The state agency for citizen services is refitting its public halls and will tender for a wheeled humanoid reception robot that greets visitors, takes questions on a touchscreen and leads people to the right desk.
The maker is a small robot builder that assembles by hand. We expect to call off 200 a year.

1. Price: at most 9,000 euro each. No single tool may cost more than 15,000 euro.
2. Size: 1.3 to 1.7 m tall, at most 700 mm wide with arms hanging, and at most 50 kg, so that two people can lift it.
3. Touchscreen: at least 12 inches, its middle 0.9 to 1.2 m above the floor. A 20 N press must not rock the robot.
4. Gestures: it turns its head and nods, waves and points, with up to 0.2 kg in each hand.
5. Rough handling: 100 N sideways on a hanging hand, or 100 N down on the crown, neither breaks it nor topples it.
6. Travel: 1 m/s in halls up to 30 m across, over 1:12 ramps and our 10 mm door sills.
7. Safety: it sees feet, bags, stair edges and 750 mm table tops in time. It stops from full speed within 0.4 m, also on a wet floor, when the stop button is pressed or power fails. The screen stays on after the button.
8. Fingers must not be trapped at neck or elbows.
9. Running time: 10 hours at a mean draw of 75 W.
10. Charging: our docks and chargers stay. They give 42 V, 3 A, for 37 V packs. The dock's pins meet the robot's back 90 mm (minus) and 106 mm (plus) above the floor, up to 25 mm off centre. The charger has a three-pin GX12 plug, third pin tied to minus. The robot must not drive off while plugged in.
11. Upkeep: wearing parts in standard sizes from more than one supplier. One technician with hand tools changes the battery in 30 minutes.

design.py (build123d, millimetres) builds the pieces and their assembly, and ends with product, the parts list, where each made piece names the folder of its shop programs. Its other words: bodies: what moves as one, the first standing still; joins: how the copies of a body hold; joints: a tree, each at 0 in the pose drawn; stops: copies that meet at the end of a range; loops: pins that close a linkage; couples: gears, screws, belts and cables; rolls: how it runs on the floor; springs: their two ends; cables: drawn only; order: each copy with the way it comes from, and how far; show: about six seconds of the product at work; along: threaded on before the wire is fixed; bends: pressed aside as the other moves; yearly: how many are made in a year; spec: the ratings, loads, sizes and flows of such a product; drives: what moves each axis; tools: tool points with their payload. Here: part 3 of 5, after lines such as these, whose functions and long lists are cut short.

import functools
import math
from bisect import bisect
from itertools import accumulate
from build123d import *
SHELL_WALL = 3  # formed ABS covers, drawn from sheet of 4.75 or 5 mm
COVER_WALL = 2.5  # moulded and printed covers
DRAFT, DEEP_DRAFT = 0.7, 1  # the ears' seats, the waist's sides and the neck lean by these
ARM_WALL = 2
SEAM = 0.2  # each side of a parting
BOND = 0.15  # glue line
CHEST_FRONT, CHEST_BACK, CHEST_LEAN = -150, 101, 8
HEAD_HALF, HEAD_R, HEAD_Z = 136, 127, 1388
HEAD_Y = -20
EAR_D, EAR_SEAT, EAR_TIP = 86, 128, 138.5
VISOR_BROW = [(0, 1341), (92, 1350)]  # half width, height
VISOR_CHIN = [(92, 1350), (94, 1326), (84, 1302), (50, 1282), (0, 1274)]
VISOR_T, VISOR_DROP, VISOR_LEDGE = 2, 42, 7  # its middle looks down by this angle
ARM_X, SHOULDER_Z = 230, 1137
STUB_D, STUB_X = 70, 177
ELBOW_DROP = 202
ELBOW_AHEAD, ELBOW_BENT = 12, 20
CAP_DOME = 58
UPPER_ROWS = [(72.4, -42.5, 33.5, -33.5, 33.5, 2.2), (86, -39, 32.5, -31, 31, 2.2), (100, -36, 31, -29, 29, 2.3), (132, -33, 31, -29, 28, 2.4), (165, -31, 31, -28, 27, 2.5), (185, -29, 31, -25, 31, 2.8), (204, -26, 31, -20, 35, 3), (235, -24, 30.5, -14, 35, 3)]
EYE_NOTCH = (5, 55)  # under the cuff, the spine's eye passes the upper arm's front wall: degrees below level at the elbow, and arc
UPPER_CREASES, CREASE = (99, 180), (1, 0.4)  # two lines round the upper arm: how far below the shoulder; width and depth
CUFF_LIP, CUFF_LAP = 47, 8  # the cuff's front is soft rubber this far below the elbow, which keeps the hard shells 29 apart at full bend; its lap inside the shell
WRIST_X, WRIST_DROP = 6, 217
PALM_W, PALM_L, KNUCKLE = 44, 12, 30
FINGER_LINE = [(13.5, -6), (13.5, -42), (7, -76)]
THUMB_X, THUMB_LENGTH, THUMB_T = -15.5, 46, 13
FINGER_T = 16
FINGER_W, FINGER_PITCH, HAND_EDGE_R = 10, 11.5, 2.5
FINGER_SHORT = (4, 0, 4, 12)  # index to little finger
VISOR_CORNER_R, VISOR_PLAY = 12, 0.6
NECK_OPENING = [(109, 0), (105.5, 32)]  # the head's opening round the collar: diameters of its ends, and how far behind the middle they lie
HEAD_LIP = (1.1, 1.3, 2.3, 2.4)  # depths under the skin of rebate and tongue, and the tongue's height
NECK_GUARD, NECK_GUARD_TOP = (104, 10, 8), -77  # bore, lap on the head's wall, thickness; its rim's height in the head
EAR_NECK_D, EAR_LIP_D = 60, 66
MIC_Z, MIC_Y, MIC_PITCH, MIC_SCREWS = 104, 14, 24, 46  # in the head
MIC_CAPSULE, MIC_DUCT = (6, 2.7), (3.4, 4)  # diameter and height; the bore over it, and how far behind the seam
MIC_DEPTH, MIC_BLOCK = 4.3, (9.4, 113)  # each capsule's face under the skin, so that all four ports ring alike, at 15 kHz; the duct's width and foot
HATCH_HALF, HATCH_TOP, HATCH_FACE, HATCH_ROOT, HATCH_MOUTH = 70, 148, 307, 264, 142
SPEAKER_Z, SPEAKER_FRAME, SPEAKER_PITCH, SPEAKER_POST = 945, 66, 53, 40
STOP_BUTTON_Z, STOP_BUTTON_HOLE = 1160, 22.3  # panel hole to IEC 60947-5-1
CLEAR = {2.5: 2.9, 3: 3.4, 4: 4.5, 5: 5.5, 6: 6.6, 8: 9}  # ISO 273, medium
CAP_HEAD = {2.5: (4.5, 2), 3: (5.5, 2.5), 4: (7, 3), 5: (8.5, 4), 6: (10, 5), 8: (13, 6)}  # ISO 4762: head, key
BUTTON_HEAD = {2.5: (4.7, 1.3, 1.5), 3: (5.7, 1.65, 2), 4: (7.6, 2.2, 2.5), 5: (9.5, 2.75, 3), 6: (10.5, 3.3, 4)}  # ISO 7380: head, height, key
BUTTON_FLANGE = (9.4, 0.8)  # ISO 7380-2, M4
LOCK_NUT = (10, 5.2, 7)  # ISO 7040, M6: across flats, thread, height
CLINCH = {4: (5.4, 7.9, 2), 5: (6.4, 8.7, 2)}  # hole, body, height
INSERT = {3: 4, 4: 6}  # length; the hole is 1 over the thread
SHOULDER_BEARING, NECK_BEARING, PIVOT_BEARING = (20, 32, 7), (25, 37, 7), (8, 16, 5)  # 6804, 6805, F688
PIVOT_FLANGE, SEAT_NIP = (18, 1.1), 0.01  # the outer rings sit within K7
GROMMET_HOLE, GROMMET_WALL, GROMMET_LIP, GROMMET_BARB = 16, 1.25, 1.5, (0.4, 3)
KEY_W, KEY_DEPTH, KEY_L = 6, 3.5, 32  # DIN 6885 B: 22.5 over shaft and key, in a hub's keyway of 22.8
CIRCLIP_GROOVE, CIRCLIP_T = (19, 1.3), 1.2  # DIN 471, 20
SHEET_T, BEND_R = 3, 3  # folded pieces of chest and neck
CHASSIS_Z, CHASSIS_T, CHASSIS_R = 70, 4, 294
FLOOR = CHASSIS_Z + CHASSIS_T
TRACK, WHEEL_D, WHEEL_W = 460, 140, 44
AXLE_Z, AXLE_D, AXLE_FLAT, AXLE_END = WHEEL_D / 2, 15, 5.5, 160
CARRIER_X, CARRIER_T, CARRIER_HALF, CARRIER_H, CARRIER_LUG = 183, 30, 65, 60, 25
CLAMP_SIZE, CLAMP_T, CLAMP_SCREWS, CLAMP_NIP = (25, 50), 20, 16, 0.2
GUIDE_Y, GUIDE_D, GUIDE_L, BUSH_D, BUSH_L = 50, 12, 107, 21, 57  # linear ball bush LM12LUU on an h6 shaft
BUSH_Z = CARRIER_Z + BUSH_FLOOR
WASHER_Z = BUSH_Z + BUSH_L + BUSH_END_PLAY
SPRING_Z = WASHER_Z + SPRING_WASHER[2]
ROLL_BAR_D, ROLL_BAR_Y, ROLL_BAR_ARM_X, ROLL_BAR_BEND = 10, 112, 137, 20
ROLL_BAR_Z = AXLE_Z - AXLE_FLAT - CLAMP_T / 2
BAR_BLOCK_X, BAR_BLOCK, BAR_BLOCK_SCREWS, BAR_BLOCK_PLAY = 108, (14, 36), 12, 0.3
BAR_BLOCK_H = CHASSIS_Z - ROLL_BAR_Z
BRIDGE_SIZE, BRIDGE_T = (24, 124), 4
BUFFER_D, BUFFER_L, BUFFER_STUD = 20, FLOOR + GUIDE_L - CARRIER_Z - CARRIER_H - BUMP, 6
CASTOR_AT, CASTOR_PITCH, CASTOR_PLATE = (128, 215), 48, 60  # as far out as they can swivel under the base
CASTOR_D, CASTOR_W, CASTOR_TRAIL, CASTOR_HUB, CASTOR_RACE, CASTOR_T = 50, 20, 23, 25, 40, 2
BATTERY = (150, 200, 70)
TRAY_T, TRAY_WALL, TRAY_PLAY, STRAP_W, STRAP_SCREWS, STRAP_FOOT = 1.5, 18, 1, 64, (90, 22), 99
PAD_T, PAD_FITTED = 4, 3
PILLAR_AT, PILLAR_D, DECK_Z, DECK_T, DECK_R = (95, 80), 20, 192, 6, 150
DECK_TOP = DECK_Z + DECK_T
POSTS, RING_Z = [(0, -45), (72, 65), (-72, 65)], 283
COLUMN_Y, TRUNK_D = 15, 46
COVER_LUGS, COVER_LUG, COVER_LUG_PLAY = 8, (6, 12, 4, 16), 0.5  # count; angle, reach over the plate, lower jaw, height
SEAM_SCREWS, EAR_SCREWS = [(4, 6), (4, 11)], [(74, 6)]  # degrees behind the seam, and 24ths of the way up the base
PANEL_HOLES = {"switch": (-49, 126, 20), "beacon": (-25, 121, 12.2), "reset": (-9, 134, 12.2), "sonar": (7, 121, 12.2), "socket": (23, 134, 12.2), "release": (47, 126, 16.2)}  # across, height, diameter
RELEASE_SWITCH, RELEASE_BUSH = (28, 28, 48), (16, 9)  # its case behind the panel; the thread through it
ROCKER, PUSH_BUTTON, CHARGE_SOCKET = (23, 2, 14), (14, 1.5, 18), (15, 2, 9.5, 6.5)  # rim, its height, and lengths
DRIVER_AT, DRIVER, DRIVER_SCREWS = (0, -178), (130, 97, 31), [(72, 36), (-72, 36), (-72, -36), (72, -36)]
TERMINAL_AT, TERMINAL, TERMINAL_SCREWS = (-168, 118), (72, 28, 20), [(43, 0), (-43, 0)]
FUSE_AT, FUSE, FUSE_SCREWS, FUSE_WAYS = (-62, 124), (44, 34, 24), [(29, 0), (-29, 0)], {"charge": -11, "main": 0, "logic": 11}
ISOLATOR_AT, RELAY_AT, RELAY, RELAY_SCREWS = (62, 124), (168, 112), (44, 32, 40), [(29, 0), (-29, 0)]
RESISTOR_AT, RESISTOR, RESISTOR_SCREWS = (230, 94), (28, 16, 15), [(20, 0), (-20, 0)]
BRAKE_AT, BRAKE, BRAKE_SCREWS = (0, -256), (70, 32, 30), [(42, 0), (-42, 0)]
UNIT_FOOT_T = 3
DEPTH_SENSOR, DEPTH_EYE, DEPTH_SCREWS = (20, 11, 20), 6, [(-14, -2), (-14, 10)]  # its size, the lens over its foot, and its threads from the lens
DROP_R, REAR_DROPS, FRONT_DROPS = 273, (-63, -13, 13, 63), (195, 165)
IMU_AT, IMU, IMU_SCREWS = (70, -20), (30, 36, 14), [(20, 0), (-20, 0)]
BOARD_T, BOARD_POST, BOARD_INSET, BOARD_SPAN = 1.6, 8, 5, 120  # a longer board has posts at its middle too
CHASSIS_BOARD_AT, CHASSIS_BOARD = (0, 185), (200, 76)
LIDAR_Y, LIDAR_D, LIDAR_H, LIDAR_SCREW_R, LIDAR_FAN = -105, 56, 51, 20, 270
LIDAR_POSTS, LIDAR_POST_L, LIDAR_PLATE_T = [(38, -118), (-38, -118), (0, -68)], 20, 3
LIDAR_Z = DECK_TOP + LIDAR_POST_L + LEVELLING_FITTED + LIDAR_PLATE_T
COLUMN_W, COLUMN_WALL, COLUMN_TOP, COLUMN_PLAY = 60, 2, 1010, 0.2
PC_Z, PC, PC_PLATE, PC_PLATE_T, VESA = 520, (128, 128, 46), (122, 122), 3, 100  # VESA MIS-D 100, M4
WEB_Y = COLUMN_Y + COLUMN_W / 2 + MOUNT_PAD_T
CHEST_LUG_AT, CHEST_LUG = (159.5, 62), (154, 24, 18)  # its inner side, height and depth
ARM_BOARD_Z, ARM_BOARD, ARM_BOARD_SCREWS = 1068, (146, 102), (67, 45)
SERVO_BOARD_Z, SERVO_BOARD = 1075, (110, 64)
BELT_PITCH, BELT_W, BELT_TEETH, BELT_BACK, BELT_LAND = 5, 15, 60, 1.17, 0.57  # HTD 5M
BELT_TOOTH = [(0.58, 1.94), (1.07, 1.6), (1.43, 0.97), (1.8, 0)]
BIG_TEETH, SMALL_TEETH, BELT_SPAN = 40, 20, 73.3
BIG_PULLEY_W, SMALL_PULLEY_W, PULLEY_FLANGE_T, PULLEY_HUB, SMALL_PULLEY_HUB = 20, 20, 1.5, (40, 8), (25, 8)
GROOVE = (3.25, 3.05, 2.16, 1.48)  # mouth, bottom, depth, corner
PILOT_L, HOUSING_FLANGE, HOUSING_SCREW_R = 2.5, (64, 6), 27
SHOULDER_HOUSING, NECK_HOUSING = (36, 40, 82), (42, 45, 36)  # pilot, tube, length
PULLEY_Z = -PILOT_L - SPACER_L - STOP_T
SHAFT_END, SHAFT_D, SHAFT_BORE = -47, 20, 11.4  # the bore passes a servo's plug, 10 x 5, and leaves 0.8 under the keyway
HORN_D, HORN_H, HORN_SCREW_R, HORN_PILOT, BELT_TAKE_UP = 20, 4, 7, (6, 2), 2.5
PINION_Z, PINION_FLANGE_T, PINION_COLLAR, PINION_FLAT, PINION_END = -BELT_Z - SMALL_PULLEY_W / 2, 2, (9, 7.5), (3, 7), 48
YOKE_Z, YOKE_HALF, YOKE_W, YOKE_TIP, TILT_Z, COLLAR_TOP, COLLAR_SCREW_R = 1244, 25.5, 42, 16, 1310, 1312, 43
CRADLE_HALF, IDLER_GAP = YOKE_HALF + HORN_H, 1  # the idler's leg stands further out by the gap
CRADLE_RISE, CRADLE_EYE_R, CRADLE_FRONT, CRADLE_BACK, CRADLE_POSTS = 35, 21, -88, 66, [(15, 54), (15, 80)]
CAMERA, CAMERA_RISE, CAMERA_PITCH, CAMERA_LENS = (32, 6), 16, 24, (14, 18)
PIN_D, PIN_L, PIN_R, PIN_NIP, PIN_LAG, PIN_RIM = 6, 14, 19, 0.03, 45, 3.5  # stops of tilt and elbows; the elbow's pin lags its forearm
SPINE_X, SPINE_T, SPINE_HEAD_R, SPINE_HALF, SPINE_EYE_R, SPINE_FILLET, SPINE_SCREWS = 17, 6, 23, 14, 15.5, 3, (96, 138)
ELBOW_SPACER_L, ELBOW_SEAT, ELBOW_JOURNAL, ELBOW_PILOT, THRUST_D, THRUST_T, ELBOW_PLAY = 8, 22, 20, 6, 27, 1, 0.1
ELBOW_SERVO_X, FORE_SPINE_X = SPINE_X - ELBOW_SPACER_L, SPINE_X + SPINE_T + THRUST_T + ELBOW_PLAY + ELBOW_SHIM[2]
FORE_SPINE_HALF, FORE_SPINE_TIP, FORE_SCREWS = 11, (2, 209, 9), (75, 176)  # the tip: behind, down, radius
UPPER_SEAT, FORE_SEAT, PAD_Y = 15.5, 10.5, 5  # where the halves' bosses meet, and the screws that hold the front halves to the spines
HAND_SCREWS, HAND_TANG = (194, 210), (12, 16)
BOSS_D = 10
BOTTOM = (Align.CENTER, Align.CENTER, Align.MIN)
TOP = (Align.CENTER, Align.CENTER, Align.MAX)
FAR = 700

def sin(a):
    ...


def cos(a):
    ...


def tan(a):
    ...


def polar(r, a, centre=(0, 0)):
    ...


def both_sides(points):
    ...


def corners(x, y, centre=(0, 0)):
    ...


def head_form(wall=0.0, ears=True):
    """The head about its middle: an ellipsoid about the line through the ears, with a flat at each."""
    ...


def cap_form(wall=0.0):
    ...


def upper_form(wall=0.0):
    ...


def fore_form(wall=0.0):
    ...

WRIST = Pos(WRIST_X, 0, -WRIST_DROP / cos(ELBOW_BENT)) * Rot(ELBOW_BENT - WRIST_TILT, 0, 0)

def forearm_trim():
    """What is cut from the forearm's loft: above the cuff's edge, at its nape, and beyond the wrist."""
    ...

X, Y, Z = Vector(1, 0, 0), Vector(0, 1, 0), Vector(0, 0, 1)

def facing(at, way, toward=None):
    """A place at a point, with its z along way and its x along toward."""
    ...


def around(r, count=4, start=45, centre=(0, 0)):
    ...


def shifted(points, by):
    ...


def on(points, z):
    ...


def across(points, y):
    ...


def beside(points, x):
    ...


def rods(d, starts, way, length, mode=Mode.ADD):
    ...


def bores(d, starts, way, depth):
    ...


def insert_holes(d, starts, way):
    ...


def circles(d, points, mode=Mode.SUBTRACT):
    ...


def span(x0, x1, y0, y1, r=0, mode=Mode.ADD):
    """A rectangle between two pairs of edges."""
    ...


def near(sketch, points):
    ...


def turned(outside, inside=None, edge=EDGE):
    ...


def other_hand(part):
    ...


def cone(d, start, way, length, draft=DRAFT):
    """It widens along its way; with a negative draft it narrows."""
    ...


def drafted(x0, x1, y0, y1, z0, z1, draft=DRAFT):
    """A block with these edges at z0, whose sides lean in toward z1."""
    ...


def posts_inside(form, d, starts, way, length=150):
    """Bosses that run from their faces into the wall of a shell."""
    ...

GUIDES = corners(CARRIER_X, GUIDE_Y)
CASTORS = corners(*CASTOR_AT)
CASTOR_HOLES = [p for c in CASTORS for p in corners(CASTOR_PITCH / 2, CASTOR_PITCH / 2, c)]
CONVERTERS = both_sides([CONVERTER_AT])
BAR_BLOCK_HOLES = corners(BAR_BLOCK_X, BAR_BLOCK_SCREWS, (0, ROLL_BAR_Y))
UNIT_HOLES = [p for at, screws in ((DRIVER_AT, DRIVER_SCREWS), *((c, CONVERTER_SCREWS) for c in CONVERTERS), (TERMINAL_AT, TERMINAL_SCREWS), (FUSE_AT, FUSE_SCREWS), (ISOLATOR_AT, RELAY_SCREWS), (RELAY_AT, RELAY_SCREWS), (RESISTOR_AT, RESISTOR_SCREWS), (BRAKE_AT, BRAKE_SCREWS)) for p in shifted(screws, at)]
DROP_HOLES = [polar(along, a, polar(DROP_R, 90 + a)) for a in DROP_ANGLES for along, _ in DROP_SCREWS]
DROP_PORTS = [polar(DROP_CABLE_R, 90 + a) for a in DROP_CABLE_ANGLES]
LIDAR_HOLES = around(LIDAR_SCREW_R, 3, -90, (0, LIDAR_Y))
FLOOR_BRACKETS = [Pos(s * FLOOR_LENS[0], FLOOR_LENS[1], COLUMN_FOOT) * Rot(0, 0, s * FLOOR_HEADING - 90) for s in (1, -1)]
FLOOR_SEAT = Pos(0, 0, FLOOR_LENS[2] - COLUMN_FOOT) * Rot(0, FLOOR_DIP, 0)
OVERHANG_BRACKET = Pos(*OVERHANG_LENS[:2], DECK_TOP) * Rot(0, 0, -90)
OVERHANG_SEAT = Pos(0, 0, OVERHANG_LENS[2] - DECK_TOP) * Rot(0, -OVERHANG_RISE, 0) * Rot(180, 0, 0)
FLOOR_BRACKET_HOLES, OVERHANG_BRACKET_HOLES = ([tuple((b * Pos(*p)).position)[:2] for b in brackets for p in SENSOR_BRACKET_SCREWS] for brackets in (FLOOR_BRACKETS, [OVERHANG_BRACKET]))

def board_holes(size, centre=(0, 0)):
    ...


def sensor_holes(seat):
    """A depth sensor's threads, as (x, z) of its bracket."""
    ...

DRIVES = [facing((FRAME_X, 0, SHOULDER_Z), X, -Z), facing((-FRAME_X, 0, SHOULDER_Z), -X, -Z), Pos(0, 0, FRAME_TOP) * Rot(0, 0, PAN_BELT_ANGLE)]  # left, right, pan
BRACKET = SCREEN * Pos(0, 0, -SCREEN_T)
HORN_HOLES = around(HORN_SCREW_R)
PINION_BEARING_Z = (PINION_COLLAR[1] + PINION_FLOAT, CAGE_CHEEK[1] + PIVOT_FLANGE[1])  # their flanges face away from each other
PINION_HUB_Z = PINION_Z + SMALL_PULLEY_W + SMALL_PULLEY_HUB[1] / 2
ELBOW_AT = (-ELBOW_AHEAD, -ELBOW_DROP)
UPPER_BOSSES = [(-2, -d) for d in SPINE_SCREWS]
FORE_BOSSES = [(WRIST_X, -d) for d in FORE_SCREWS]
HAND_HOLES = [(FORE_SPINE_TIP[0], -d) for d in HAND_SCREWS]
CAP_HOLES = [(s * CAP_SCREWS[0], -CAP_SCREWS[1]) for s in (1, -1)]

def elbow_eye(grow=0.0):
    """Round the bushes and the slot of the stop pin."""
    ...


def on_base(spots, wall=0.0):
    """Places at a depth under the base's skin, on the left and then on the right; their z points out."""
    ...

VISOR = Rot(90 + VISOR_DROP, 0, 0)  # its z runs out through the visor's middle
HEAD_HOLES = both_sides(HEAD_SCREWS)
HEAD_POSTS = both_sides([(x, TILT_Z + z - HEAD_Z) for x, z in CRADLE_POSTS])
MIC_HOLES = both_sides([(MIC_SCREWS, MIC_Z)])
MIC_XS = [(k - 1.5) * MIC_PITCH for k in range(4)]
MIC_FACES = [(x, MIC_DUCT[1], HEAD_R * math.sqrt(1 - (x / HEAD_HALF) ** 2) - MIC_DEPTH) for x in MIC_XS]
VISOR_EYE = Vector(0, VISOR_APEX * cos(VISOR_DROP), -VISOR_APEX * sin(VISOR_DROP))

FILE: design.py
def visor_cone(grow=0.0):
    """In the visor's frame: the rays from its apex through its outline."""
    def laid(x, z):
        z -= HEAD_Z
        ahead = math.sqrt(HEAD_R**2 * (1 - (x / HEAD_HALF) ** 2) - z**2)
        ray = Vector(x, ahead * sin(VISOR_DROP) + z * cos(VISOR_DROP), ahead * cos(VISOR_DROP) - z * sin(VISOR_DROP)) - VISOR_EYE
        return tuple(ray * ((HEAD_R - VISOR_EYE.Z) / ray.Z))[:2]

    points = [laid(*p) for p in VISOR_BROW + VISOR_CHIN]
    wide, high, low = max(x for x, _ in points), points[0][1], points[-1][1]
    top, corner, *chin = [(x + grow * x / wide, y + grow * (2 * y - high - low) / (high - low)) for x, y in points]
    flipped = lambda p: (-p[0], p[1])
    with BuildSketch(mode=Mode.PRIVATE) as outline:
        with BuildLine():
            ThreePointArc(corner, top, flipped(corner))
            ThreePointArc(chin[2], chin[4], flipped(chin[2]))
            ThreePointArc(*chin[:3])
            ThreePointArc(*map(flipped, chin[:3]))
        make_face()
        fillet(outline.vertices().group_by(Axis.Y)[-1], VISOR_CORNER_R + grow)
    wire = outline.sketch.wire().moved(Pos(0, 0, HEAD_R - VISOR_EYE.Z))
    return Solid.make_loft([wire.transform_geometry(Matrix([[f, 0, 0, VISOR_EYE.X], [0, f, 0, VISOR_EYE.Y], [0, 0, f, VISOR_EYE.Z], [0, 0, 0, 1]])) for f in (0.3, 1.1)], True)


def make_visor():
    with BuildPart() as visor:
        add(visor_cone())
        add(head_form(0, False), mode=Mode.INTERSECT)
        add(head_form(VISOR_T, False), mode=Mode.SUBTRACT)
    return visor.part


def head_openings(grow=0.0):
    """For the ears and the neck."""
    (front, y0), (back, y1) = NECK_OPENING
    lean = math.degrees(math.asin((front - back) / 2 / (y1 - y0)))
    ends = [[polar(d / 2 + grow, a, (0, y)) for a in angles] for d, y, angles in ((front, y0, (180 - lean, 270, lean)), (back, y1, (lean, 90, 180 - lean)))]
    outline = Wire([Edge.make_three_point_arc(*ends[0]), Edge.make_line(ends[0][2], ends[1][0]), Edge.make_three_point_arc(*ends[1]), Edge.make_line(ends[1][2], ends[0][0])])
    return [Solid.make_cylinder(EAR_NECK_D / 2 + 0.25 + grow, FAR, Plane((-FAR / 2, 0, 0), z_dir=X)), Solid.extrude(Face(outline).moved(Pos(0, 0, -HEAD_R / 2)), -Z * 2 * HEAD_R)]


def rim_form(depth, y0, y1, draft):
    """A plug across the parting, at a depth under the skin."""
    rims = [Wire([Edge.make_ellipse(HEAD_HALF - depth + y * tan(draft), HEAD_R - depth + y * tan(draft), Plane.XZ.offset(-y))]) for y in (y0, y1)]
    return Solid.make_loft(rims, True)


def short_of_ears(by):
    return Solid.make_box(2 * (EAR_SEAT - by), FAR, FAR, Plane((by - EAR_SEAT, -FAR / 2, -FAR / 2)))


def insert_bosses(d, starts, way):
    """Cored down to the wall."""
    add([(cone(2 * d + 2, p, way, HEAD_R) - cone(d + 0.9, p, way, HEAD_R, -DRAFT)) & head_form(1) for p in starts])
    insert_holes(d, starts, way)


def head_half(side):
    add(head_form())
    add(head_form(COVER_WALL), mode=Mode.SUBTRACT)
    split(bisect_by=Plane((0, side * SEAM, 0), z_dir=Y * side), keep=Keep.TOP)
    for x, z in HEAD_HOLES:  # a rib ties each boss to the wall
        add(drafted(3, 30, -0.5, 0.5, 6, HEAD_R / 2, -DRAFT).moved(facing((x, 0, z), Y * side, (x, 0, z))) & head_form(1))


def make_head_front():
    ledge, (_, outer, inner, high) = COVER_WALL + 1.5, HEAD_LIP
    with BuildPart() as shell:
        head_half(-1)
        add((rim_form(outer, -1, high, -DRAFT) - rim_form(inner, -2, high + 1, DRAFT)) & short_of_ears(13))
        add((head_form(1.2) & visor_cone(4).moved(VISOR)) - head_form(ledge))  # the visor lies flush on this ledge
        add(visor_cone(VISOR_PLAY).moved(VISOR) - head_form(VISOR_T + BOND), mode=Mode.SUBTRACT)
        add([visor_cone(-VISOR_LEDGE).moved(VISOR), *head_openings()], mode=Mode.SUBTRACT)
        insert_bosses(3, across(HEAD_HOLES, 0), -Y)
    return shell.part


HEAD_SCREW_SEAT = 3


def sound_ports(grow=0.0):
    """Notches in the crown's seam, over the microphones."""
    return [drafted(-1.5 - grow, 1.5 + grow, -12, 12, -1, 6 + grow, 3).moved(facing((x, 0, HEAD_R - 4), Y, X)) for x in MIC_XS]


def make_head_back():
    with BuildPart() as shell:
        head_half(1)
        add(rim_form(HEAD_LIP[0], -1, HEAD_LIP[3] + 0.3, -DRAFT) & short_of_ears(12), mode=Mode.SUBTRACT)
        add([cone(BOSS_D - 0.5, p, Y, HEAD_R) & head_form(1) for p in across(HEAD_HOLES, 0)])
        bores(CLEAR[3], across(HEAD_HOLES, 0), Y, HEAD_SCREW_SEAT)
        add([*(cone(6.3, p, Y, HEAD_R) for p in across(HEAD_HOLES, HEAD_SCREW_SEAT)), *head_openings(), *sound_ports()], mode=Mode.SUBTRACT)
        insert_bosses(4, across(HEAD_POSTS, CRADLE_BACK - HEAD_Y), Y)
        insert_bosses(3, across(MIC_HOLES, MIC_Y), Y)
    return shell.part


def make_microphone_duct():
    """Bonded airtight under the crown. Each capsule is sealed against a shoulder right under its own port, with no room in front of it."""
    (bore, behind), (width, foot) = MIC_DUCT, MIC_BLOCK
    with BuildPart() as duct:
        with BuildSketch(Plane.XY.offset(foot)):
            span(MIC_XS[0] - width / 2, MIC_XS[-1] + width / 2, behind - width / 2, behind + width / 2, 1)
        extrude(amount=HEAD_R - foot)
        add(head_form(COVER_WALL + BOND, False), mode=Mode.INTERSECT)
        bores(MIC_CAPSULE[0] + 2 * BOND, MIC_FACES, -Z, HEAD_R - foot)
        bores(bore, MIC_FACES, Z, MIC_DEPTH)
    return duct.part


def make_neck_guard():
    """Foam that fills the gap between head and collar, keeps fingers out of it, and gives way as the head nods."""
    bore, lap, t = NECK_GUARD
    with BuildPart() as guard:
        add(head_openings(lap)[1])
        add(head_form(COVER_WALL + BOND, False), mode=Mode.INTERSECT)
        add(head_form(COVER_WALL + BOND + t, False), mode=Mode.SUBTRACT)
        bores(bore, [(0, -HEAD_Y, 0)], -Z, 2 * HEAD_R)
        split(bisect_by=Plane.XY.offset(NECK_GUARD_TOP), keep=Keep.BOTTOM)
    return guard.part


def make_ear_cap():
    """A spool that the head's halves shut in; z runs out from its seat."""
    high, inner = EAR_TIP - EAR_SEAT, -COVER_WALL - 3 * SEAM
    with BuildPart() as ear:
        with BuildSketch(Plane.XZ) as half:
            with BuildLine():
                ThreePointArc((0, high), (EAR_D / 4, high - 0.5), (EAR_D / 2, high - 2))
                Polyline((EAR_D / 2, high - 2), (EAR_D / 2, SEAM), (EAR_D / 2 - 1.5, SEAM), (EAR_D / 2 - 1.5, 4 * SEAM), (EAR_NECK_D / 2, 4 * SEAM), (EAR_NECK_D / 2, inner), (EAR_LIP_D / 2, inner), (EAR_LIP_D / 2, inner - 2), (EAR_NECK_D / 2 - 2, inner - 2), (EAR_NECK_D / 2 - 2, COVER_WALL), (EAR_D / 2 - COVER_WALL, COVER_WALL), (EAR_D / 2 - COVER_WALL, high - 4.2), (0, high - COVER_WALL), (0, high))
            make_face()
            fillet(near(half, [(EAR_D / 2, high - 2)]), 2)
        revolve(axis=Axis.Z)
    return ear.part


# ================================================================ covers of the arms
@functools.cache
def make_left_shoulder_cap():
    stub, seat = (STUB_X - ARM_X, 0, 0), SPINE_X + SPINE_T
    with BuildPart() as cap:
        add(cap_form())
        rods(STUB_D, [stub], X, 40)
        add(cap_form(COVER_WALL), mode=Mode.SUBTRACT)
        bores(STUB_D - 2 * COVER_WALL, [stub], X, 41)
        posts_inside(cap_form(1), BOSS_D - 1, beside(CAP_HOLES, seat), X)
        insert_holes(3, beside(CAP_HOLES, seat), X)
    return cap.part

def arm_half(form, parting, side, bosses, seat, spine):
    """The front (-1) or back (1) of a limb. The front is screwed to the spine, and the back to the front."""
    add(form())
    add(form(ARM_WALL), mode=Mode.SUBTRACT)
    split(bisect_by=Plane(parting.origin + parting.z_dir * side * SEAM, z_dir=parting.z_dir * side), keep=Keep.TOP)
    posts_inside(form(ARM_WALL / 2), BOSS_D, across(bosses, seat), Y * side)
    if side < 0:
        for x, z in bosses:
            with Locations((x, PAD_Y - 1, z)):
                Box(spine - x, BOSS_D + 2, BOSS_D + 1, align=(Align.MIN, Align.CENTER, Align.CENTER))
        insert_holes(4, [(spine, PAD_Y, z) for _, z in bosses], -X)
        insert_holes(3, across(bosses, seat), -Y)
    else:
        bores(CLEAR[3], across(bosses, seat), Y, 3)
        bores(6.5, across(bosses, seat + 3), Y, 60)


def upper_arm_half(side):
    top, r = UPPER_ROWS[0][0], THRUST_D / 2 + 1
    with BuildPart() as shell:
        arm_half(upper_form, Plane((0, 0, -top), z_dir=(0, ELBOW_DROP - top, -ELBOW_AHEAD)), side, UPPER_BOSSES, UPPER_SEAT, SPINE_X)
        for down in UPPER_CREASES:
            add(Solid.make_cylinder(CAP_DOME, CREASE[0], Plane.XY.offset(-down - CREASE[0] / 2)) - upper_form(CREASE[1]), mode=Mode.SUBTRACT)
        with BuildSketch(Plane.YZ.offset(SPINE_X + SPINE_T)):  # the forearm's spine swings here, under the cuff
            with Locations(ELBOW_AT):
                Circle(r)
                Rectangle(FAR, ELBOW_DROP, align=(Align.CENTER, Align.MAX))
                Rectangle(FAR, 2 * r, align=(Align.MAX, Align.CENTER))
        extrude(amount=20, mode=Mode.SUBTRACT)
        extrude(Plane.YZ.offset(SPINE_X - 1) * elbow_eye(1), amount=SPINE_T + 1.5, dir=X, mode=Mode.SUBTRACT)  # room for the upper spine
        if side < 0:
            dip, arc = EYE_NOTCH
            elbow = Axis((0, *ELBOW_AT), X)
            with BuildSketch(Plane(Pos(elbow.position) * Rot(dip, 0, 0))):  # square through the wall, so that the rim keeps its thickness
                span(SPINE_X - 1, 2 * SPINE_X, -2 * PIN_R, -r)
            revolve(axis=elbow, revolution_arc=arc, mode=Mode.SUBTRACT)
    return shell.part


def forearm_half(side):
    with BuildPart() as shell:
        arm_half(fore_form, Plane((0, 0, 0), z_dir=Y), side, FORE_BOSSES, FORE_SEAT, FORE_SPINE_X)
        add(forearm_trim(), mode=Mode.SUBTRACT)
        if side < 0:
            split(bisect_by=Plane.XY.offset(-CUFF_LIP), keep=Keep.BOTTOM)
    return shell.part


def forearm_zone(low, high):
    """The front half, between two distances below the elbow."""
    return Solid.make_box(FAR, FAR, low - high, Plane((-FAR / 2, -FAR - SEAM, -low)))


@functools.cache
def make_left_cuff_lip():
    """It goes on with the shell's skin, and folds away from a finger in the crook of the elbow."""
    root = CUFF_LIP - CUFF_LAP / 2
    with BuildPart() as lip:
        add(fore_form() & forearm_zone(CUFF_LIP - BOND, -CUFF_LIP))
        add(fore_form(ARM_WALL + BOND) & forearm_zone(CUFF_LIP + CUFF_LAP, CUFF_LIP - 1))
        add(fore_form(ARM_WALL) & Solid.make_cylinder(FAR, FAR, Plane.XY.offset(-root)), mode=Mode.SUBTRACT)
        add([fore_form(2 * ARM_WALL), forearm_trim()], mode=Mode.SUBTRACT)
    return lip.part


@functools.cache
def make_left_upper_arm_front():
    return upper_arm_half(-1)


@functools.cache
def make_left_upper_arm_back():
    return upper_arm_half(1)


@functools.cache
def make_left_forearm_front():
    return forearm_half(-1)


@functools.cache
def make_left_forearm_back():
    return forearm_half(1)


def digit(outline, y, width):
    with BuildPart() as part:
        extrude(Plane.XZ.offset(-y) * outline, amount=width / 2, both=True)
        fillet(part.edges().filter_by(lambda e: e.center().Z < -PALM_L), HAND_EDGE_R)
    return part.part.moved(WRIST)


@functools.cache
def make_left_hand():
    """In the forearm's frame: four curled fingers and a thumb on a palm, a plug that shuts the wrist, and a tang for the spine."""
    depth = 3 * FINGER_PITCH + FINGER_W
    with BuildPart() as hand:
        with BuildSketch(Plane(WRIST)):
            RectangleRounded(PALM_W, depth + 1, 9)
        extrude(amount=-PALM_L)
        add(fore_form(ARM_WALL + 0.3) & Solid.make_cylinder(50, 3, Plane(WRIST)))
        for k, short in enumerate((*FINGER_SHORT, None)):
            with BuildSketch(mode=Mode.PRIVATE) as outline:
                (x0, z0), knee, (x1, z1) = FINGER_LINE
                with BuildLine():
                    ThreePointArc((x0, z0), knee, (x1, z1 + short)) if short is not None else Line((x0, z0), (x0, -KNUCKLE))
                trace(line_width=FINGER_T if short is not None else FINGER_T - 1)
            add(digit(outline.sketch, (k - 1.5) * FINGER_PITCH, FINGER_W) if short is not None else digit(outline.sketch, 0, depth - 3))
        with BuildSketch(mode=Mode.PRIVATE) as thumb:
            span(THUMB_X - THUMB_T / 2, THUMB_X + THUMB_T / 2, -PALM_L / 2, -THUMB_LENGTH)
        add(digit(thumb.sketch, -FINGER_PITCH / 2, THUMB_T + 1))
        with Locations((FORE_SPINE_X - HAND_TANG[0] / 2, FORE_SPINE_TIP[0], 7 - HAND_SCREWS[0])):
            Box(*HAND_TANG, WRIST_DROP / cos(ELBOW_BENT) - HAND_SCREWS[0] + 9, align=TOP)
        insert_holes(4, beside(HAND_HOLES, FORE_SPINE_X), -X)
    return hand.part


def make_right_shoulder_cap():
    return other_hand(make_left_shoulder_cap())


def make_right_upper_arm_front():
    return other_hand(make_left_upper_arm_front())


def make_right_upper_arm_back():
    return other_hand(make_left_upper_arm_back())


def make_right_forearm_front():
    return other_hand(make_left_forearm_front())


def make_right_cuff_lip():
    return other_hand(make_left_cuff_lip())


def make_right_forearm_back():
    return other_hand(make_left_forearm_back())


def make_right_hand():
    return other_hand(make_left_hand())


# ================================================================ bought parts
def socket(key, z, depth):
    with BuildSketch(Plane.XY.offset(z)) as hexagon:
        RegularPolygon(key / 2, 6, major_radius=False)
    extrude(hexagon.sketch, amount=-depth, mode=Mode.SUBTRACT)


@functools.cache
def make_screw(standard, d, length):
    with BuildPart() as screw:
        Cylinder(d / 2, length, align=TOP)
        if standard == "ISO4762":
            Cylinder(CAP_HEAD[d][0] / 2, d, align=BOTTOM)
            socket(CAP_HEAD[d][1], d, d / 2)
        else:
            head, high, key = BUTTON_HEAD[d]
            with BuildSketch(Plane.XZ):
                with BuildLine():
                    Polyline((key * 0.62, high), (0, high), (0, 0), (head / 2, 0), (head / 2, high / 6))
                    RadiusArc((head / 2, high / 6), (key * 0.62, high), -head * 0.6)
                make_face()
            revolve(axis=Axis.Z)
            if standard == "ISO7380-2":
                Cylinder(BUTTON_FLANGE[0] / 2, BUTTON_FLANGE[1], align=BOTTOM)
            socket(key, high, high * 0.6)
    return screw.part


@functools.cache
def make_sleeve(outside, bore, z0, z1):
    """Inserts, spacers, bushes, washers and pins."""
    with BuildPart() as sleeve:
        rods(outside, [(0, 0, z0)], Z, z1 - z0)
        if bore:
            bores(bore, [(0, 0, z0)], Z, z1 - z0)
    return sleeve.part


def make_insert(d):
    return make_sleeve(d + 1, d, -INSERT[d], 0)


def make_clinch_nut(d):
    hole, body, high = CLINCH[d]
    with BuildPart() as nut:
        Cylinder(body / 2, high, align=BOTTOM)
        Cylinder(hole / 2, 0.9, align=TOP)
        Cylinder(d / 2, 3 * high, mode=Mode.SUBTRACT)
    return nut.part


STUD_L = 6


def make_standoff(d, length):
    with BuildPart() as standoff:
        with BuildSketch():
            RegularPolygon(CAP_HEAD[d][0] / 2, 6, major_radius=False)
        extrude(amount=length)
        Cylinder(d / 2, STUD_L, align=TOP)
        bores(d, [(0, 0, length)], -Z, STUD_L)
    return standoff.part


def make_lock_nut():
    flats, thread, high = LOCK_NUT
    with BuildPart() as nut:
        with BuildSketch():
            RegularPolygon(flats / 2, 6, major_radius=False)
        extrude(amount=thread)
        Cylinder(flats / 2 - 0.3, high, align=BOTTOM)
        Cylinder(3, high, align=BOTTOM, mode=Mode.SUBTRACT)
    return nut.part


def make_grommet(hole, panel):
    """A snap bushing: the lip lies on the panel's top, and the barbs catch under it."""
    barb, lead = GROMMET_BARB
    with BuildPart() as grommet:
        rods(hole + 2 * GROMMET_WALL, [(0, 0, panel)], Z, GROMMET_LIP)
        rods(hole - 0.1, [(0, 0, -0.1)], Z, panel + 0.1)
        with Locations((0, 0, -0.1)):
            Cone(hole / 2 - barb, hole / 2 + barb, lead, align=TOP)
        Cylinder(hole / 2 - GROMMET_WALL, 6 * panel, mode=Mode.SUBTRACT)
        with Locations((0, 0, panel - 0.5)), PolarLocations(0, 2, angular_range=180):
            Box(2 * hole, 1.2, panel + lead, align=TOP, mode=Mode.SUBTRACT)
    return grommet.part


def make_key():
    with BuildPart() as key:
        with BuildSketch(Plane.YZ.offset(SHAFT_D / 2 - KEY_DEPTH)):
            Rectangle(KEY_W, KEY_L - 0.2)
        extrude(amount=KEY_W)
    return key.part


def make_circlip():
    with BuildPart() as clip:
        with BuildSketch():
            with Locations((0.6, 0)):
                Circle(11.5)
            span(-13.5, -8, -4.5, 4.5, 1.5)
            Circle(CIRCLIP_GROOVE[0] / 2, mode=Mode.SUBTRACT)
            span(-15, 0, -0.6, 0.6, mode=Mode.SUBTRACT)
            circles(2, [(-11.4, 2.5), (-11.4, -2.5)])
        extrude(amount=-CIRCLIP_T)
    return clip.part


def ring_split(bearing):
    return round(bearing[0] + 0.32 * (bearing[1] - bearing[0]), 1)


def make_inner_ring(bearing):
    with BuildPart() as ring:
        turned([(ring_split(bearing), 0, bearing[2])], [(bearing[0], 0, bearing[2])], 0.3)
    return ring.part


def make_outer_ring(bearing, flange=None):
    """With its balls and seals."""
    with BuildPart() as ring:
        turned([(bearing[1], 0, bearing[2])], [(ring_split(bearing) + 0.1, 0, bearing[2])], 0.3)
        for z in (0, bearing[2] - 0.3):
            bores(bearing[1] - 0.3 * (bearing[1] - bearing[0]), [(0, 0, z)], Z, 0.3)
        if flange:
            add(make_sleeve(flange[0], bearing[1] - 1, 0, flange[1]))
    return ring.part


BIG_R, SMALL_R = (n * BELT_PITCH / (2 * math.pi) for n in (BIG_TEETH, SMALL_TEETH))
BELT_SLANT = math.asin((BIG_R - SMALL_R) / BELT_SPAN)
BELT_RUN = BELT_SPAN * math.cos(BELT_SLANT)


def on_belt(s, h):
    """The point that lies s along the loop from the big pulley's top, and h outside the pitch line."""
    a = BELT_SLANT
    if s < BELT_RUN:
        return (BIG_R + h) * math.sin(a) + s * math.cos(a), (BIG_R + h) * math.cos(a) - s * math.sin(a)
    s -= BELT_RUN
    if s < SMALL_R * (math.pi - 2 * a):
        return polar(SMALL_R + h, math.degrees(math.pi / 2 - a - s / SMALL_R), (BELT_SPAN, 0))
    s -= SMALL_R * (math.pi - 2 * a)
    if s < BELT_RUN:
        return BELT_SPAN + (SMALL_R + h) * math.sin(a) - s * math.cos(a), -(SMALL_R + h) * math.cos(a) - s * math.sin(a)
    return polar(BIG_R + h, math.degrees(a - math.pi / 2 - (s - BELT_RUN) / BIG_R))


def make_belt():
    first = (BELT_RUN + SMALL_R * (math.pi / 2 - BELT_SLANT)) % BELT_PITCH  # a tooth lies on the line of centres
    flank = [(-u, h) for u, h in BELT_TOOTH[::-1]] + BELT_TOOTH
    loop = BELT_TEETH * BELT_PITCH
    with BuildPart() as belt:
        with BuildSketch():
            with BuildLine():
                a, b = on_belt(0, BELT_BACK), on_belt(BELT_RUN, BELT_BACK)
                Line(a, b)
                ThreePointArc(b, (BELT_SPAN + SMALL_R + BELT_BACK, 0), (b[0], -b[1]))
                Line((b[0], -b[1]), (a[0], -a[1]))
                ThreePointArc((a[0], -a[1]), (-BIG_R - BELT_BACK, 0), a)
            make_face()
            Polygon(*[on_belt((first + k * BELT_PITCH + u) % loop, -BELT_LAND - h) for k in range(BELT_TEETH) for u, h in flank][::-1], align=None, mode=Mode.SUBTRACT)
        extrude(amount=BELT_W / 2, both=True)
    return belt.part


def toothed_rim(teeth, z, width, flanged):
    """Teeth and flanges of a pulley, from z upward."""
    mouth, bottom, depth, corner = GROOVE
    r = teeth * BELT_PITCH / (2 * math.pi) - BELT_LAND - 0.03
    with BuildSketch() as groove:
        Polygon((0.3, mouth / 2), (-depth, bottom / 2), (-depth, -bottom / 2), (0.3, -mouth / 2), align=None)
        fillet(groove.vertices().sort_by(Axis.X)[:2], corner)
    with BuildSketch(Plane.XY.offset(z)) as rim:
        Circle(r)
        with PolarLocations(r, teeth):
            add(groove.sketch, mode=Mode.SUBTRACT)
    extrude(rim.sketch, amount=width)
    if flanged:
        rods(round(2 * r + 7), [(0, 0, z), (0, 0, z + width - PULLEY_FLANGE_T)], Z, PULLEY_FLANGE_T)


SET_SCREW = ((SHAFT_D / 2 + KEY_W - KEY_DEPTH, 0, BIG_PULLEY_W + 3), 8)  # its tip on the key, and its length


def make_big_pulley():
    """It has no flanges, so that a belt slides on and off."""
    with BuildPart() as pulley:
        toothed_rim(BIG_TEETH, 0, BIG_PULLEY_W, False)
        rods(PULLEY_HUB[0], [(0, 0, BIG_PULLEY_W)], Z, PULLEY_HUB[1])
        Cylinder(SHAFT_D / 2 + 0.02, 4 * BIG_PULLEY_W, mode=Mode.SUBTRACT)
        Box(SET_SCREW[0][0] + 0.3, KEY_W + 0.04, 4 * BIG_PULLEY_W, align=(Align.MIN, Align.CENTER, Align.CENTER), mode=Mode.SUBTRACT)
        bores(5, [SET_SCREW[0]], X, 12)
    return pulley.part


def make_set_screw():
    with BuildPart() as screw:
        Cylinder(2.5, SET_SCREW[1], align=TOP)
        socket(2.5, 0, 3)
    return screw.part


PINION_SET_SCREWS = [(Vector(*polar(PINION_FLAT[0], a), PINION_HUB_Z - PINION_Z), Vector(*polar(1, a))) for a in (0, 90)]  # tip and way


def make_small_pulley():
    with BuildPart() as pulley:
        toothed_rim(SMALL_TEETH, 0, SMALL_PULLEY_W, True)
        rods(SMALL_PULLEY_HUB[0], [(0, 0, SMALL_PULLEY_W)], Z, SMALL_PULLEY_HUB[1])
        bores(PIVOT_BEARING[0] + 0.02, [(0, 0, 0)], Z, 2 * SMALL_PULLEY_W)
        for tip, way in PINION_SET_SCREWS:
            bores(5, [tip], way, SMALL_PULLEY_HUB[0] / 2)
    return pulley.part


def make_ball_bush():
    with BuildPart() as bush:
        turned([(BUSH_D, 0, BUSH_L)], [(GUIDE_D + 0.04, 0, BUSH_L)], 0.4)
    return bush.part


def make_bump_stop():
    """It hangs from z = 0."""
    with BuildPart() as buffer:
        Cylinder(BUFFER_D / 2, BUFFER_L, align=TOP)
        Cylinder(3, BUFFER_STUD, align=BOTTOM)
    return buffer.part


def make_depth_sensor():
    """The lens is the origin, and looks along x."""
    with BuildPart() as sensor:
        with Locations((0, 0, -DEPTH_EYE)):
            Box(*DEPTH_SENSOR, align=(Align.MAX, Align.CENTER, Align.MIN))
        bores(4, [(0, 0, 0)], -X, 0.5)
        bores(3, across(DEPTH_SCREWS, -DEPTH_SENSOR[1] / 2), Y, DEPTH_SENSOR[1])
    return sensor.part


SERVO_THREAD = 8


def make_servo(size, screws, d):
    """The output is at the origin and points along z; the case lies behind it and toward +x."""
    length, width, high = size
    with BuildPart() as servo:
        with BuildSketch() as case:
            span(-width / 2, length - width / 2, -width / 2, width / 2)
            fillet(case.vertices().group_by(Axis.X)[0], width / 2 - 1)
            fillet(case.vertices().group_by(Axis.X)[-1], 2)
        extrude(amount=-high)
        bores(d, on(screws, 0), -Z, SERVO_THREAD)
        bores(6.1, [(0, 0, 0)], -Z, 6)
        with Locations((length - width / 2, 0, -high / 2)):  # keyed bus socket
            Box(4, 10, 5, mode=Mode.SUBTRACT)
    return servo.part


def make_servo_horn():
    with BuildPart() as horn:
        rods(HORN_D, [(0, 0, 0.2)], Z, HORN_H - 0.2)
        rods(6, [(0, 0, -5.9)], Z, 7)
        bores(2.5, on(HORN_HOLES, 0.2), Z, HORN_H)
        bores(HORN_PILOT[0], [(0, 0, HORN_H)], -Z, HORN_PILOT[1])
    return horn.part


HUB_STATOR = (96, 24)


def make_hub_stator():
    """The wheel's middle is the origin; the axle runs in along -z, its flat toward +x."""
    reach = TRACK / 2 - AXLE_END
    with BuildPart() as stator:
        Cylinder(HUB_STATOR[0] / 2, HUB_STATOR[1])
        rods(AXLE_D, [(0, 0, -reach)], Z, reach + WHEEL_W / 2 - 4)
        with Locations((AXLE_FLAT, 0, -reach)):
            Box(AXLE_D, AXLE_D, CARRIER_X + CARRIER_T / 2 + 1 - AXLE_END, align=(Align.MIN, Align.CENTER, Align.MIN), mode=Mode.SUBTRACT)
    return stator.part


def make_hub_wheel():
    with BuildPart() as wheel:
        Cylinder(WHEEL_D / 2, WHEEL_W)
        fillet(wheel.edges().filter_by(GeomType.CIRCLE), 8)
        for s in (1, -1):
            bores(WHEEL_D - 30, [(0, 0, s * WHEEL_W / 2)], Z * -s, 2)
        Cylinder(HUB_STATOR[0] / 2 + 0.5, HUB_STATOR[1] + 1, mode=Mode.SUBTRACT)
        bores(AXLE_D + 0.1, [(0, 0, -WHEEL_W)], Z, 1.5 * WHEEL_W - 3.8)
    return wheel.part


CASTOR_AXLE = (-CASTOR_TRAIL, 0, CASTOR_D / 2 - CHASSIS_Z)
CASTOR_CROWN = -10


def make_castor_plate():
    with BuildPart() as plate:
        with BuildSketch():
            RectangleRounded(CASTOR_PLATE, CASTOR_PLATE, 5)
            circles(6.2, corners(CASTOR_PITCH / 2, CASTOR_PITCH / 2))
        extrude(amount=-CASTOR_T)
        rods(CASTOR_RACE - 4, [(0, 0, -CASTOR_T)], -Z, 3.9)  # upper ball race
        rods(8, [(0, 0, -CASTOR_T)], -Z, 11)  # king pin, riveted under the fork
        rods(11.6, [(0, 0, CASTOR_CROWN - CASTOR_T - 0.2)], -Z, 1.8)
    return plate.part


def make_castor_fork():
    with BuildPart() as fork:
        with BuildSketch(Plane.YZ):
            span(-CASTOR_HUB / 2 - CASTOR_T, CASTOR_HUB / 2 + CASTOR_T, CASTOR_CROWN, -2 * CHASSIS_Z, 5)
            span(-CASTOR_HUB / 2, CASTOR_HUB / 2, CASTOR_CROWN - CASTOR_T, -2 * CHASSIS_Z, 3, Mode.SUBTRACT)
        extrude(amount=2 * CASTOR_D, both=True)
        with BuildSketch(Plane.XZ):
            circles(15.6, [CASTOR_AXLE[::2]], Mode.ADD)
            span(-CASTOR_RACE / 2, CASTOR_RACE / 2, CASTOR_CROWN, CASTOR_CROWN - 8)
            make_hull()
        extrude(amount=CASTOR_D, both=True, mode=Mode.INTERSECT)
        rods(CASTOR_RACE, [(0, 0, CASTOR_CROWN)], Z, 4)  # lower ball race
        bores(8.2, [(0, 0, 0)], -Z, 14)
        for s in (1, -1):  # axle bolt
            rods(6, [CASTOR_AXLE], Y * s, CASTOR_HUB / 2 + CASTOR_T)
            rods(10, [Vector(CASTOR_AXLE) + Y * s * (CASTOR_HUB / 2 + CASTOR_T)], Y * s, 4)
    return fork.part


def make_castor_wheel():
    with BuildPart() as wheel:
        with Locations(facing(CASTOR_AXLE, Y)):
            Cylinder(CASTOR_D / 2, CASTOR_W)
        fillet(wheel.edges().filter_by(GeomType.CIRCLE), 3.2)
        with Locations(facing(CASTOR_AXLE, Y)):
            Cylinder(7.4, CASTOR_HUB - 0.4)
            Cylinder(3.1, CASTOR_HUB, mode=Mode.SUBTRACT)
    return wheel.part


def make_case(size, screws=(), d=4, fins=0):
    """A boxed unit that stands on z = 0, on a foot with its fixing holes."""
    with BuildPart() as unit:
        with BuildSketch():
            RectangleRounded(size[0], size[1], 3)
        extrude(amount=size[2])
        if screws:
            with BuildSketch():
                RectangleRounded(2 * (screws[0][0] + 1.5 * d), max(2 * (screws[0][1] + 1.5 * d), size[1] / 2), 2)
                circles(CLEAR[d], screws)
            extrude(amount=UNIT_FOOT_T)
        if fins:
            with Locations((0, 0, size[2])), GridLocations((size[0] - 8) / fins, 0, fins, 1):
                Box((size[0] - 8) / fins / 2, size[1], 6, align=TOP, mode=Mode.SUBTRACT)
    return unit.part


def make_vesa_unit(size, r):
    """Screen and computer: the back lies on z = 0 and has four threads to VESA MIS-D 100."""
    with BuildPart() as unit:
        with BuildSketch():
            RectangleRounded(size[0], size[1], r)
        extrude(amount=size[2])
        bores(4, on(corners(VESA / 2, VESA / 2), 0), Z, 8)
    return unit.part


def make_lidar():
    with BuildPart() as lidar:
        Cylinder(LIDAR_D / 2, LIDAR_H, align=BOTTOM)
        fillet(lidar.edges().group_by(Axis.Z)[-1], 1.5)
        bores(3, on(around(LIDAR_SCREW_R, 3, -90), 0), Z, 8)
    return lidar.part


def make_arm_computer():
    with BuildPart() as board:
        with BuildSketch():
            RectangleRounded(*ARM_BOARD, 3)
            circles(3.2, corners(*ARM_BOARD_SCREWS))
        extrude(amount=BOARD_T)
        Box(50, 50, 14, align=BOTTOM)  # heat sink
        with Locations((0, 0, 14)), GridLocations(7, 0, 6, 1):
            Box(4, 50, 9, align=TOP, mode=Mode.SUBTRACT)
        with GridLocations(20, ARM_BOARD[1] - 16, 5, 2):  # sockets
            Box(15, 16, 12, align=BOTTOM)
    return board.part


def make_speaker():
    with BuildPart() as speaker:
        with BuildSketch():
            RectangleRounded(SPEAKER_FRAME, SPEAKER_FRAME, 6)
            circles(CLEAR[3], corners(SPEAKER_PITCH / 2, SPEAKER_PITCH / 2))
        extrude(amount=2)
        Cone(18, 30, 14, align=TOP)
        rods(40, [(0, 0, -14)], -Z, 14)
        with Locations((0, 0, 2)):
            Cone(8, 28, 11, align=TOP, mode=Mode.SUBTRACT)
    return speaker.part


def make_camera():
    with BuildPart() as camera:
        Box(CAMERA[0], CAMERA[0] - 8, CAMERA[1], align=BOTTOM)
        Cylinder(CAMERA_LENS[0] / 2, CAMERA[1] + CAMERA_LENS[1], align=BOTTOM)
        bores(3, on(both_sides([(CAMERA_PITCH / 2, 0)]), 0), Z, CAMERA[1])
    return camera.part


def make_microphone_array():
    with BuildPart() as array:
        with BuildSketch():
            RectangleRounded(2 * MIC_SCREWS + 10, 12, 3)
            circles(3.2, both_sides([(MIC_SCREWS, 0)]))
        extrude(amount=BOARD_T)
    return array.part


def make_main_switch():
    """The bezel lies on the panel at z = 0; two wings snap behind it."""
    (bezel, high, deep), r = ROCKER, PANEL_HOLES["switch"][2] / 2 - 0.15
    with BuildPart() as switch:
        Cylinder(bezel / 2, high, align=BOTTOM)
        fillet(switch.edges().group_by(Axis.Z)[-1], high / 2)
        Cylinder(r - 1.5, high + 2, align=BOTTOM)
        Cylinder(r, deep, align=TOP)
        with BuildSketch(Plane.XZ):
            Polygon((r + 0.5, -COVER_WALL - 0.1), (-r - 0.5, -COVER_WALL - 0.1), (0.4 - r, 1 - deep), (r - 0.4, 1 - deep), align=None)
        extrude(amount=2, both=True)
    return switch.part


def make_reset_button():
    bezel, high, deep = PUSH_BUTTON
    with BuildPart() as button:
        Cylinder(bezel / 2, high, align=BOTTOM)
        fillet(button.edges().group_by(Axis.Z)[-1], high / 3)
        Cylinder(4.5, high + 0.3, align=BOTTOM)
        Cylinder(6, deep, align=TOP)
    return button.part


def make_panel_sensor():
    bezel, high, deep = PUSH_BUTTON
    with BuildPart() as sensor:
        Cylinder(bezel / 2, high, align=BOTTOM)
        bores(10, [(0, 0, high)], -Z, 0.5)
        Cylinder(6, deep, align=TOP)
    return sensor.part


def make_charge_socket():
    """The flange lies behind the panel, at z = 0."""
    flange, t, front, back = CHARGE_SOCKET
    with BuildPart() as shell:
        Cylinder(flange / 2, t, align=TOP)
        rods(12, [(0, 0, -back)], Z, front + back)
        bores(9.6, [(0, 0, front)], -Z, front - 1)
        rods(1, on(around(2.7, 3, 90), 0), Z, front - 2)
    return shell.part


def make_release_switch():
    """The case lies behind the panel, at z = 0; its key is out."""
    d, front = RELEASE_BUSH
    with BuildPart() as switch:
        with BuildSketch():
            RectangleRounded(*RELEASE_SWITCH[:2], 4)
        extrude(amount=-RELEASE_SWITCH[2])
        Cylinder(d / 2, front, align=BOTTOM)
        with Locations((0, 0, front)):
            Box(2, 7, front, align=TOP, mode=Mode.SUBTRACT)
    return switch.part


def make_panel_nut(d):
    with BuildPart() as nut:
        with BuildSketch():
            RegularPolygon(d / 2 + 1, 6, major_radius=False)
            Circle(d / 2, mode=Mode.SUBTRACT)
        extrude(amount=-3)
    return nut.part


def make_stop_button_body():
    with BuildPart() as body:
        Cylinder(29.5 / 2, 11, align=BOTTOM)
        fillet(body.edges().group_by(Axis.Z)[-1], 1.2)
        Cylinder(11, 13, align=TOP)
        bores(18.3, [(0, 0, 11)], -Z, 5.8)
    return body.part


def make_stop_button_head():
    with BuildPart() as head:
        rods(40, [(0, 0, 20)], Z, 19)
        fillet(head.edges().group_by(Axis.Z)[-1], 9.5)
        fillet(head.edges().group_by(Axis.Z)[0], 1.5)
        rods(18, [(0, 0, 10.2)], Z, 12)
    return head.part


def make_stop_button_contacts():
    with BuildPart() as contacts:
        with Locations((0, 0, -13)):
            Box(29.5, 29.5, 6, align=TOP)
            with GridLocations(10, 0, 2, 1):
                Box(9.7, 38, 34, align=TOP)
    return contacts.part


# ================================================================ where each copy stands
def row(points, way, frame=Location()):
    return [frame * facing(p, way) for p in points]


def each(frames, places):
    return [f * p for f in frames for p in places]


def paired(frames, points, way, toward=None):
    """Places on the left, then their mirror images on the right."""
    flip = lambda v, s: Vector(s * Vector(v).X, Vector(v).Y, Vector(v).Z)
    return [f * facing(flip(p, s), flip(way, s), toward) for f, s in zip(frames, (1, -1)) for p in points]


HERE, FLIP = Location(), Rot(180, 0, 0)
BODY = [HERE, HERE]
ARMS = [Pos(s * ARM_X, 0, SHOULDER_Z) for s in (1, -1)]
FOREARMS = [a * Pos(0, *ELBOW_AT) * Rot(-ELBOW_BENT, 0, 0) for a in ARMS]
CARRIERS = [Pos(s * CARRIER_X, 0, AXLE_Z) for s in (1, -1)]
WHEELS = paired(BODY, [(TRACK / 2, 0, AXLE_Z)], X, -Z)
CASTOR_SEATS = [Pos(*c, CHASSIS_Z) * Rot(0, 0, -90) for c in CASTORS]
SHOULDERS, NECK = DRIVES[:2], DRIVES[2:]
TILT_SERVO = facing((YOKE_HALF, 0, TILT_Z), X, -Z)
ELBOW_SERVOS = paired(FOREARMS, [(ELBOW_SERVO_X, 0, 0)], X, Z)
IDLER = facing((-CRADLE_HALF - IDLER_GAP - SHEET_T - PIVOT_FLANGE[1], 0, TILT_Z), X)
BIG_PULLEYS = each(DRIVES, [Pos(0, 0, PULLEY_Z) * FLIP])
HORNS = each(DRIVES, [Pos(BELT_SPAN, 0, 0) * FLIP])
SHOULDER_BEARINGS = each(SHOULDERS, [Pos(0, 0, -PILOT_L), Pos(0, 0, SHOULDER_HOUSING[2] - SHOULDER_BEARING[2])])
NECK_BEARINGS = each(NECK, [Pos(0, 0, -PILOT_L), Pos(0, 0, NECK_HOUSING[2] - NECK_BEARING[2])])
STOP_BUTTON = facing((0, CHEST_BACK, STOP_BUTTON_Z), Y, X)
PANEL = {name: facing((x, HATCH_FACE, z), Y, X) for name, (x, z, _) in PANEL_HOLES.items()}
PANEL_BARRELS = {"Reset button": "reset", "Dock receiver": "beacon", "Rear sonar": "sonar"}
FLOOR_SENSORS, OVERHANG_SENSOR = each(FLOOR_BRACKETS, [FLOOR_SEAT]), OVERHANG_BRACKET * OVERHANG_SEAT
PINION_BEARINGS = each(HORNS, [Pos(0, 0, PINION_BEARING_Z[0]), Pos(0, 0, PINION_BEARING_Z[1]) * FLIP])
PINIONS = each(HORNS, [Pos(0, 0, PINION_Z)])
WEB_BACK, PC_Y = WEB_Y + SHEET_T, COLUMN_Y - COLUMN_W / 2
BATTERY_Z = FLOOR + TRAY_T
CHASSIS_BOARD_HOLES, SERVO_BOARD_HOLES = board_holes(CHASSIS_BOARD, CHASSIS_BOARD_AT), board_holes(SERVO_BOARD, (0, SERVO_BOARD_Z))
CHEST_LUGS = [BRACKET * Pos(*p) for p in corners(*CHEST_LUG_AT)]

AT = {
    # chassis
    "Chassis plate": [Pos(0, 0, CHASSIS_Z)],
    "Castor plate": CASTOR_SEATS, "Castor fork": CASTOR_SEATS, "Castor wheel": CASTOR_SEATS,
    "Castor screw": row(on(CASTOR_HOLES, CHASSIS_Z - CASTOR_T), -Z), "Castor nut": row(on(CASTOR_HOLES, FLOOR), Z),
    "Guide post": paired(BODY, on([(CARRIER_X, GUIDE_Y), (CARRIER_X, -GUIDE_Y)], FLOOR), Z),
    "Guide screw": row(on(GUIDES, CHASSIS_Z), -Z),
    "Wheel carrier": CARRIERS,
    "Guide bush": each(CARRIERS, [Pos(0, s * GUIDE_Y, BUSH_Z - AXLE_Z) for s in (1, -1)]),
    "Spring seat washer": each(CARRIERS, [Pos(0, s * GUIDE_Y, WASHER_Z - AXLE_Z) for s in (1, -1)]),
    "Wheel spring": each(CARRIERS, [Pos(0, s * GUIDE_Y, SPRING_Z - AXLE_Z) for s in (1, -1)]),
    "Spring bridge": paired(BODY, [(CARRIER_X, 0, FLOOR + GUIDE_L)], Z, X),
    "Bridge screw": paired(BODY, on([(CARRIER_X, GUIDE_Y), (CARRIER_X, -GUIDE_Y)], FLOOR + GUIDE_L + BRIDGE_T), Z),
    "Bump stop": paired(BODY, [(CARRIER_X, 0, FLOOR + GUIDE_L)], Z),
    "Hub motor stator": WHEELS, "Hub motor wheel": WHEELS,
    "Axle clamp": [c * Pos(0, 0, -AXLE_FLAT - CLAMP_T) * Rot(0, 0, turn) for c, turn in zip(CARRIERS, (0, 180))],
    "Clamp screw": each(CARRIERS, row(on([(0, CLAMP_SCREWS), (0, -CLAMP_SCREWS)], -AXLE_FLAT - CLAMP_T), -Z)),
    "Anti-roll bar": [Pos(0, ROLL_BAR_Y, ROLL_BAR_Z)],
    "Bar block": [Pos(s * BAR_BLOCK_X, ROLL_BAR_Y, ROLL_BAR_Z) * half for half in (HERE, FLIP) for s in (1, -1)],
    "Bar block screw": row(on(BAR_BLOCK_HOLES, ROLL_BAR_Z - BAR_BLOCK_H), -Z),
    **{name: [Rot(0, 0, a) * Pos(0, DROP_R, CHASSIS_Z) * FLIP for a in angles] for name, angles in (("Drop sensor", REAR_DROPS), ("Front drop sensor", FRONT_DROPS))},
    "Drop sensor screw": row(on(DROP_HOLES, CHASSIS_Z - UNIT_FOOT_T), -Z),
    "Chassis grommet": row(on(DROP_PORTS, CHASSIS_Z), Z),
    "Battery tray": [Pos(0, 0, FLOOR)],
    "Battery": [Pos(0, 0, BATTERY_Z)],

    "Battery pad": [Pos(0, 0, BATTERY_Z + BATTERY[2] + PAD_FITTED - PAD_T)],
    "Battery strap": [Pos(0, 0, BATTERY_Z)],
    "Strap screw": row(on(corners(*STRAP_SCREWS), BATTERY_Z + TRAY_T), Z),
    "Wheel driver": [Pos(*DRIVER_AT, FLOOR)],
    "Servo converter": [Pos(*CONVERTERS[0], FLOOR)], "Logic converter": [Pos(*CONVERTERS[1], FLOOR)],
    "Terminal block": [Pos(*TERMINAL_AT, FLOOR)],
    "Fuse holder": [Pos(*FUSE_AT, FLOOR)],
    "Isolating relay": [Pos(*ISOLATOR_AT, FLOOR)], "Drive relay": [Pos(*RELAY_AT, FLOOR)],
    "Precharge resistor": [Pos(*RESISTOR_AT, FLOOR)],
    "Brake relay": [Pos(*BRAKE_AT, FLOOR)],
    "Unit screw": row(on(UNIT_HOLES, FLOOR + UNIT_FOOT_T), Z),
    "Chassis board standoff": row(on(CHASSIS_BOARD_HOLES, FLOOR), Z),
    "Chassis board": [Pos(*CHASSIS_BOARD_AT, FLOOR + BOARD_POST)],
    "Chassis board screw": row(on(CHASSIS_BOARD_HOLES, FLOOR + BOARD_POST + BOARD_T), Z),
    "Deck pillar": row(on(corners(*PILLAR_AT), FLOOR), Z),
    "Pillar screw": row(on(corners(*PILLAR_AT), CHASSIS_Z), -Z),
    "Deck": [Pos(0, 0, DECK_Z)],
    "Deck screw": row(on(corners(*PILLAR_AT), DECK_TOP), Z),
    "Deck grommet": [Pos(0, COLUMN_Y, DECK_Z)],
    "Slot post": row(on(POSTS, DECK_TOP), Z),
    "Post screw": row(on(POSTS, DECK_Z), -Z),
    "Inertial sensor": [Pos(*IMU_AT, DECK_TOP)],
    "Inertial sensor screw": row(on(shifted(IMU_SCREWS, IMU_AT), DECK_TOP + UNIT_FOOT_T), Z),
    "Overhang sensor bracket": [OVERHANG_BRACKET], "Overhang sensor": [OVERHANG_SENSOR],
    "Overhang sensor screw": row(across(sensor_holes(OVERHANG_SEAT), -DEPTH_SENSOR[1] / 2 - TRAY_T), -Y, OVERHANG_BRACKET),
    "Overhang bracket screw": row(on(OVERHANG_BRACKET_HOLES, DECK_TOP + TRAY_T), Z),
    "Lidar standoff": row(on(LIDAR_POSTS, DECK_TOP), Z),
    "Levelling pad": row(on(LIDAR_POSTS, DECK_TOP + LIDAR_POST_L), Z),
    "Lidar bracket": [Pos(0, 0, LIDAR_Z - LIDAR_PLATE_T)],
    "Levelling screw": row(on(LIDAR_POSTS, LIDAR_Z), Z),
    "Lidar": [Pos(0, LIDAR_Y, LIDAR_Z)],
    "Lidar screw": row(on(LIDAR_HOLES, LIDAR_Z - LIDAR_PLATE_T), -Z),
    # base covers
    "Base front": [HERE], "Base back": [HERE], "Left seam tab": [HERE], "Right seam tab": [HERE],
    "Cover lug": [Rot(0, 0, 180 + (k + 0.5) * 360 / COVER_LUGS) for k in range(COVER_LUGS)],
    "Seam insert": on_base(SEAM_SCREWS, SHELL_WALL + BOND), "Cover insert": on_base(EAR_SCREWS, SHELL_WALL + BOND),
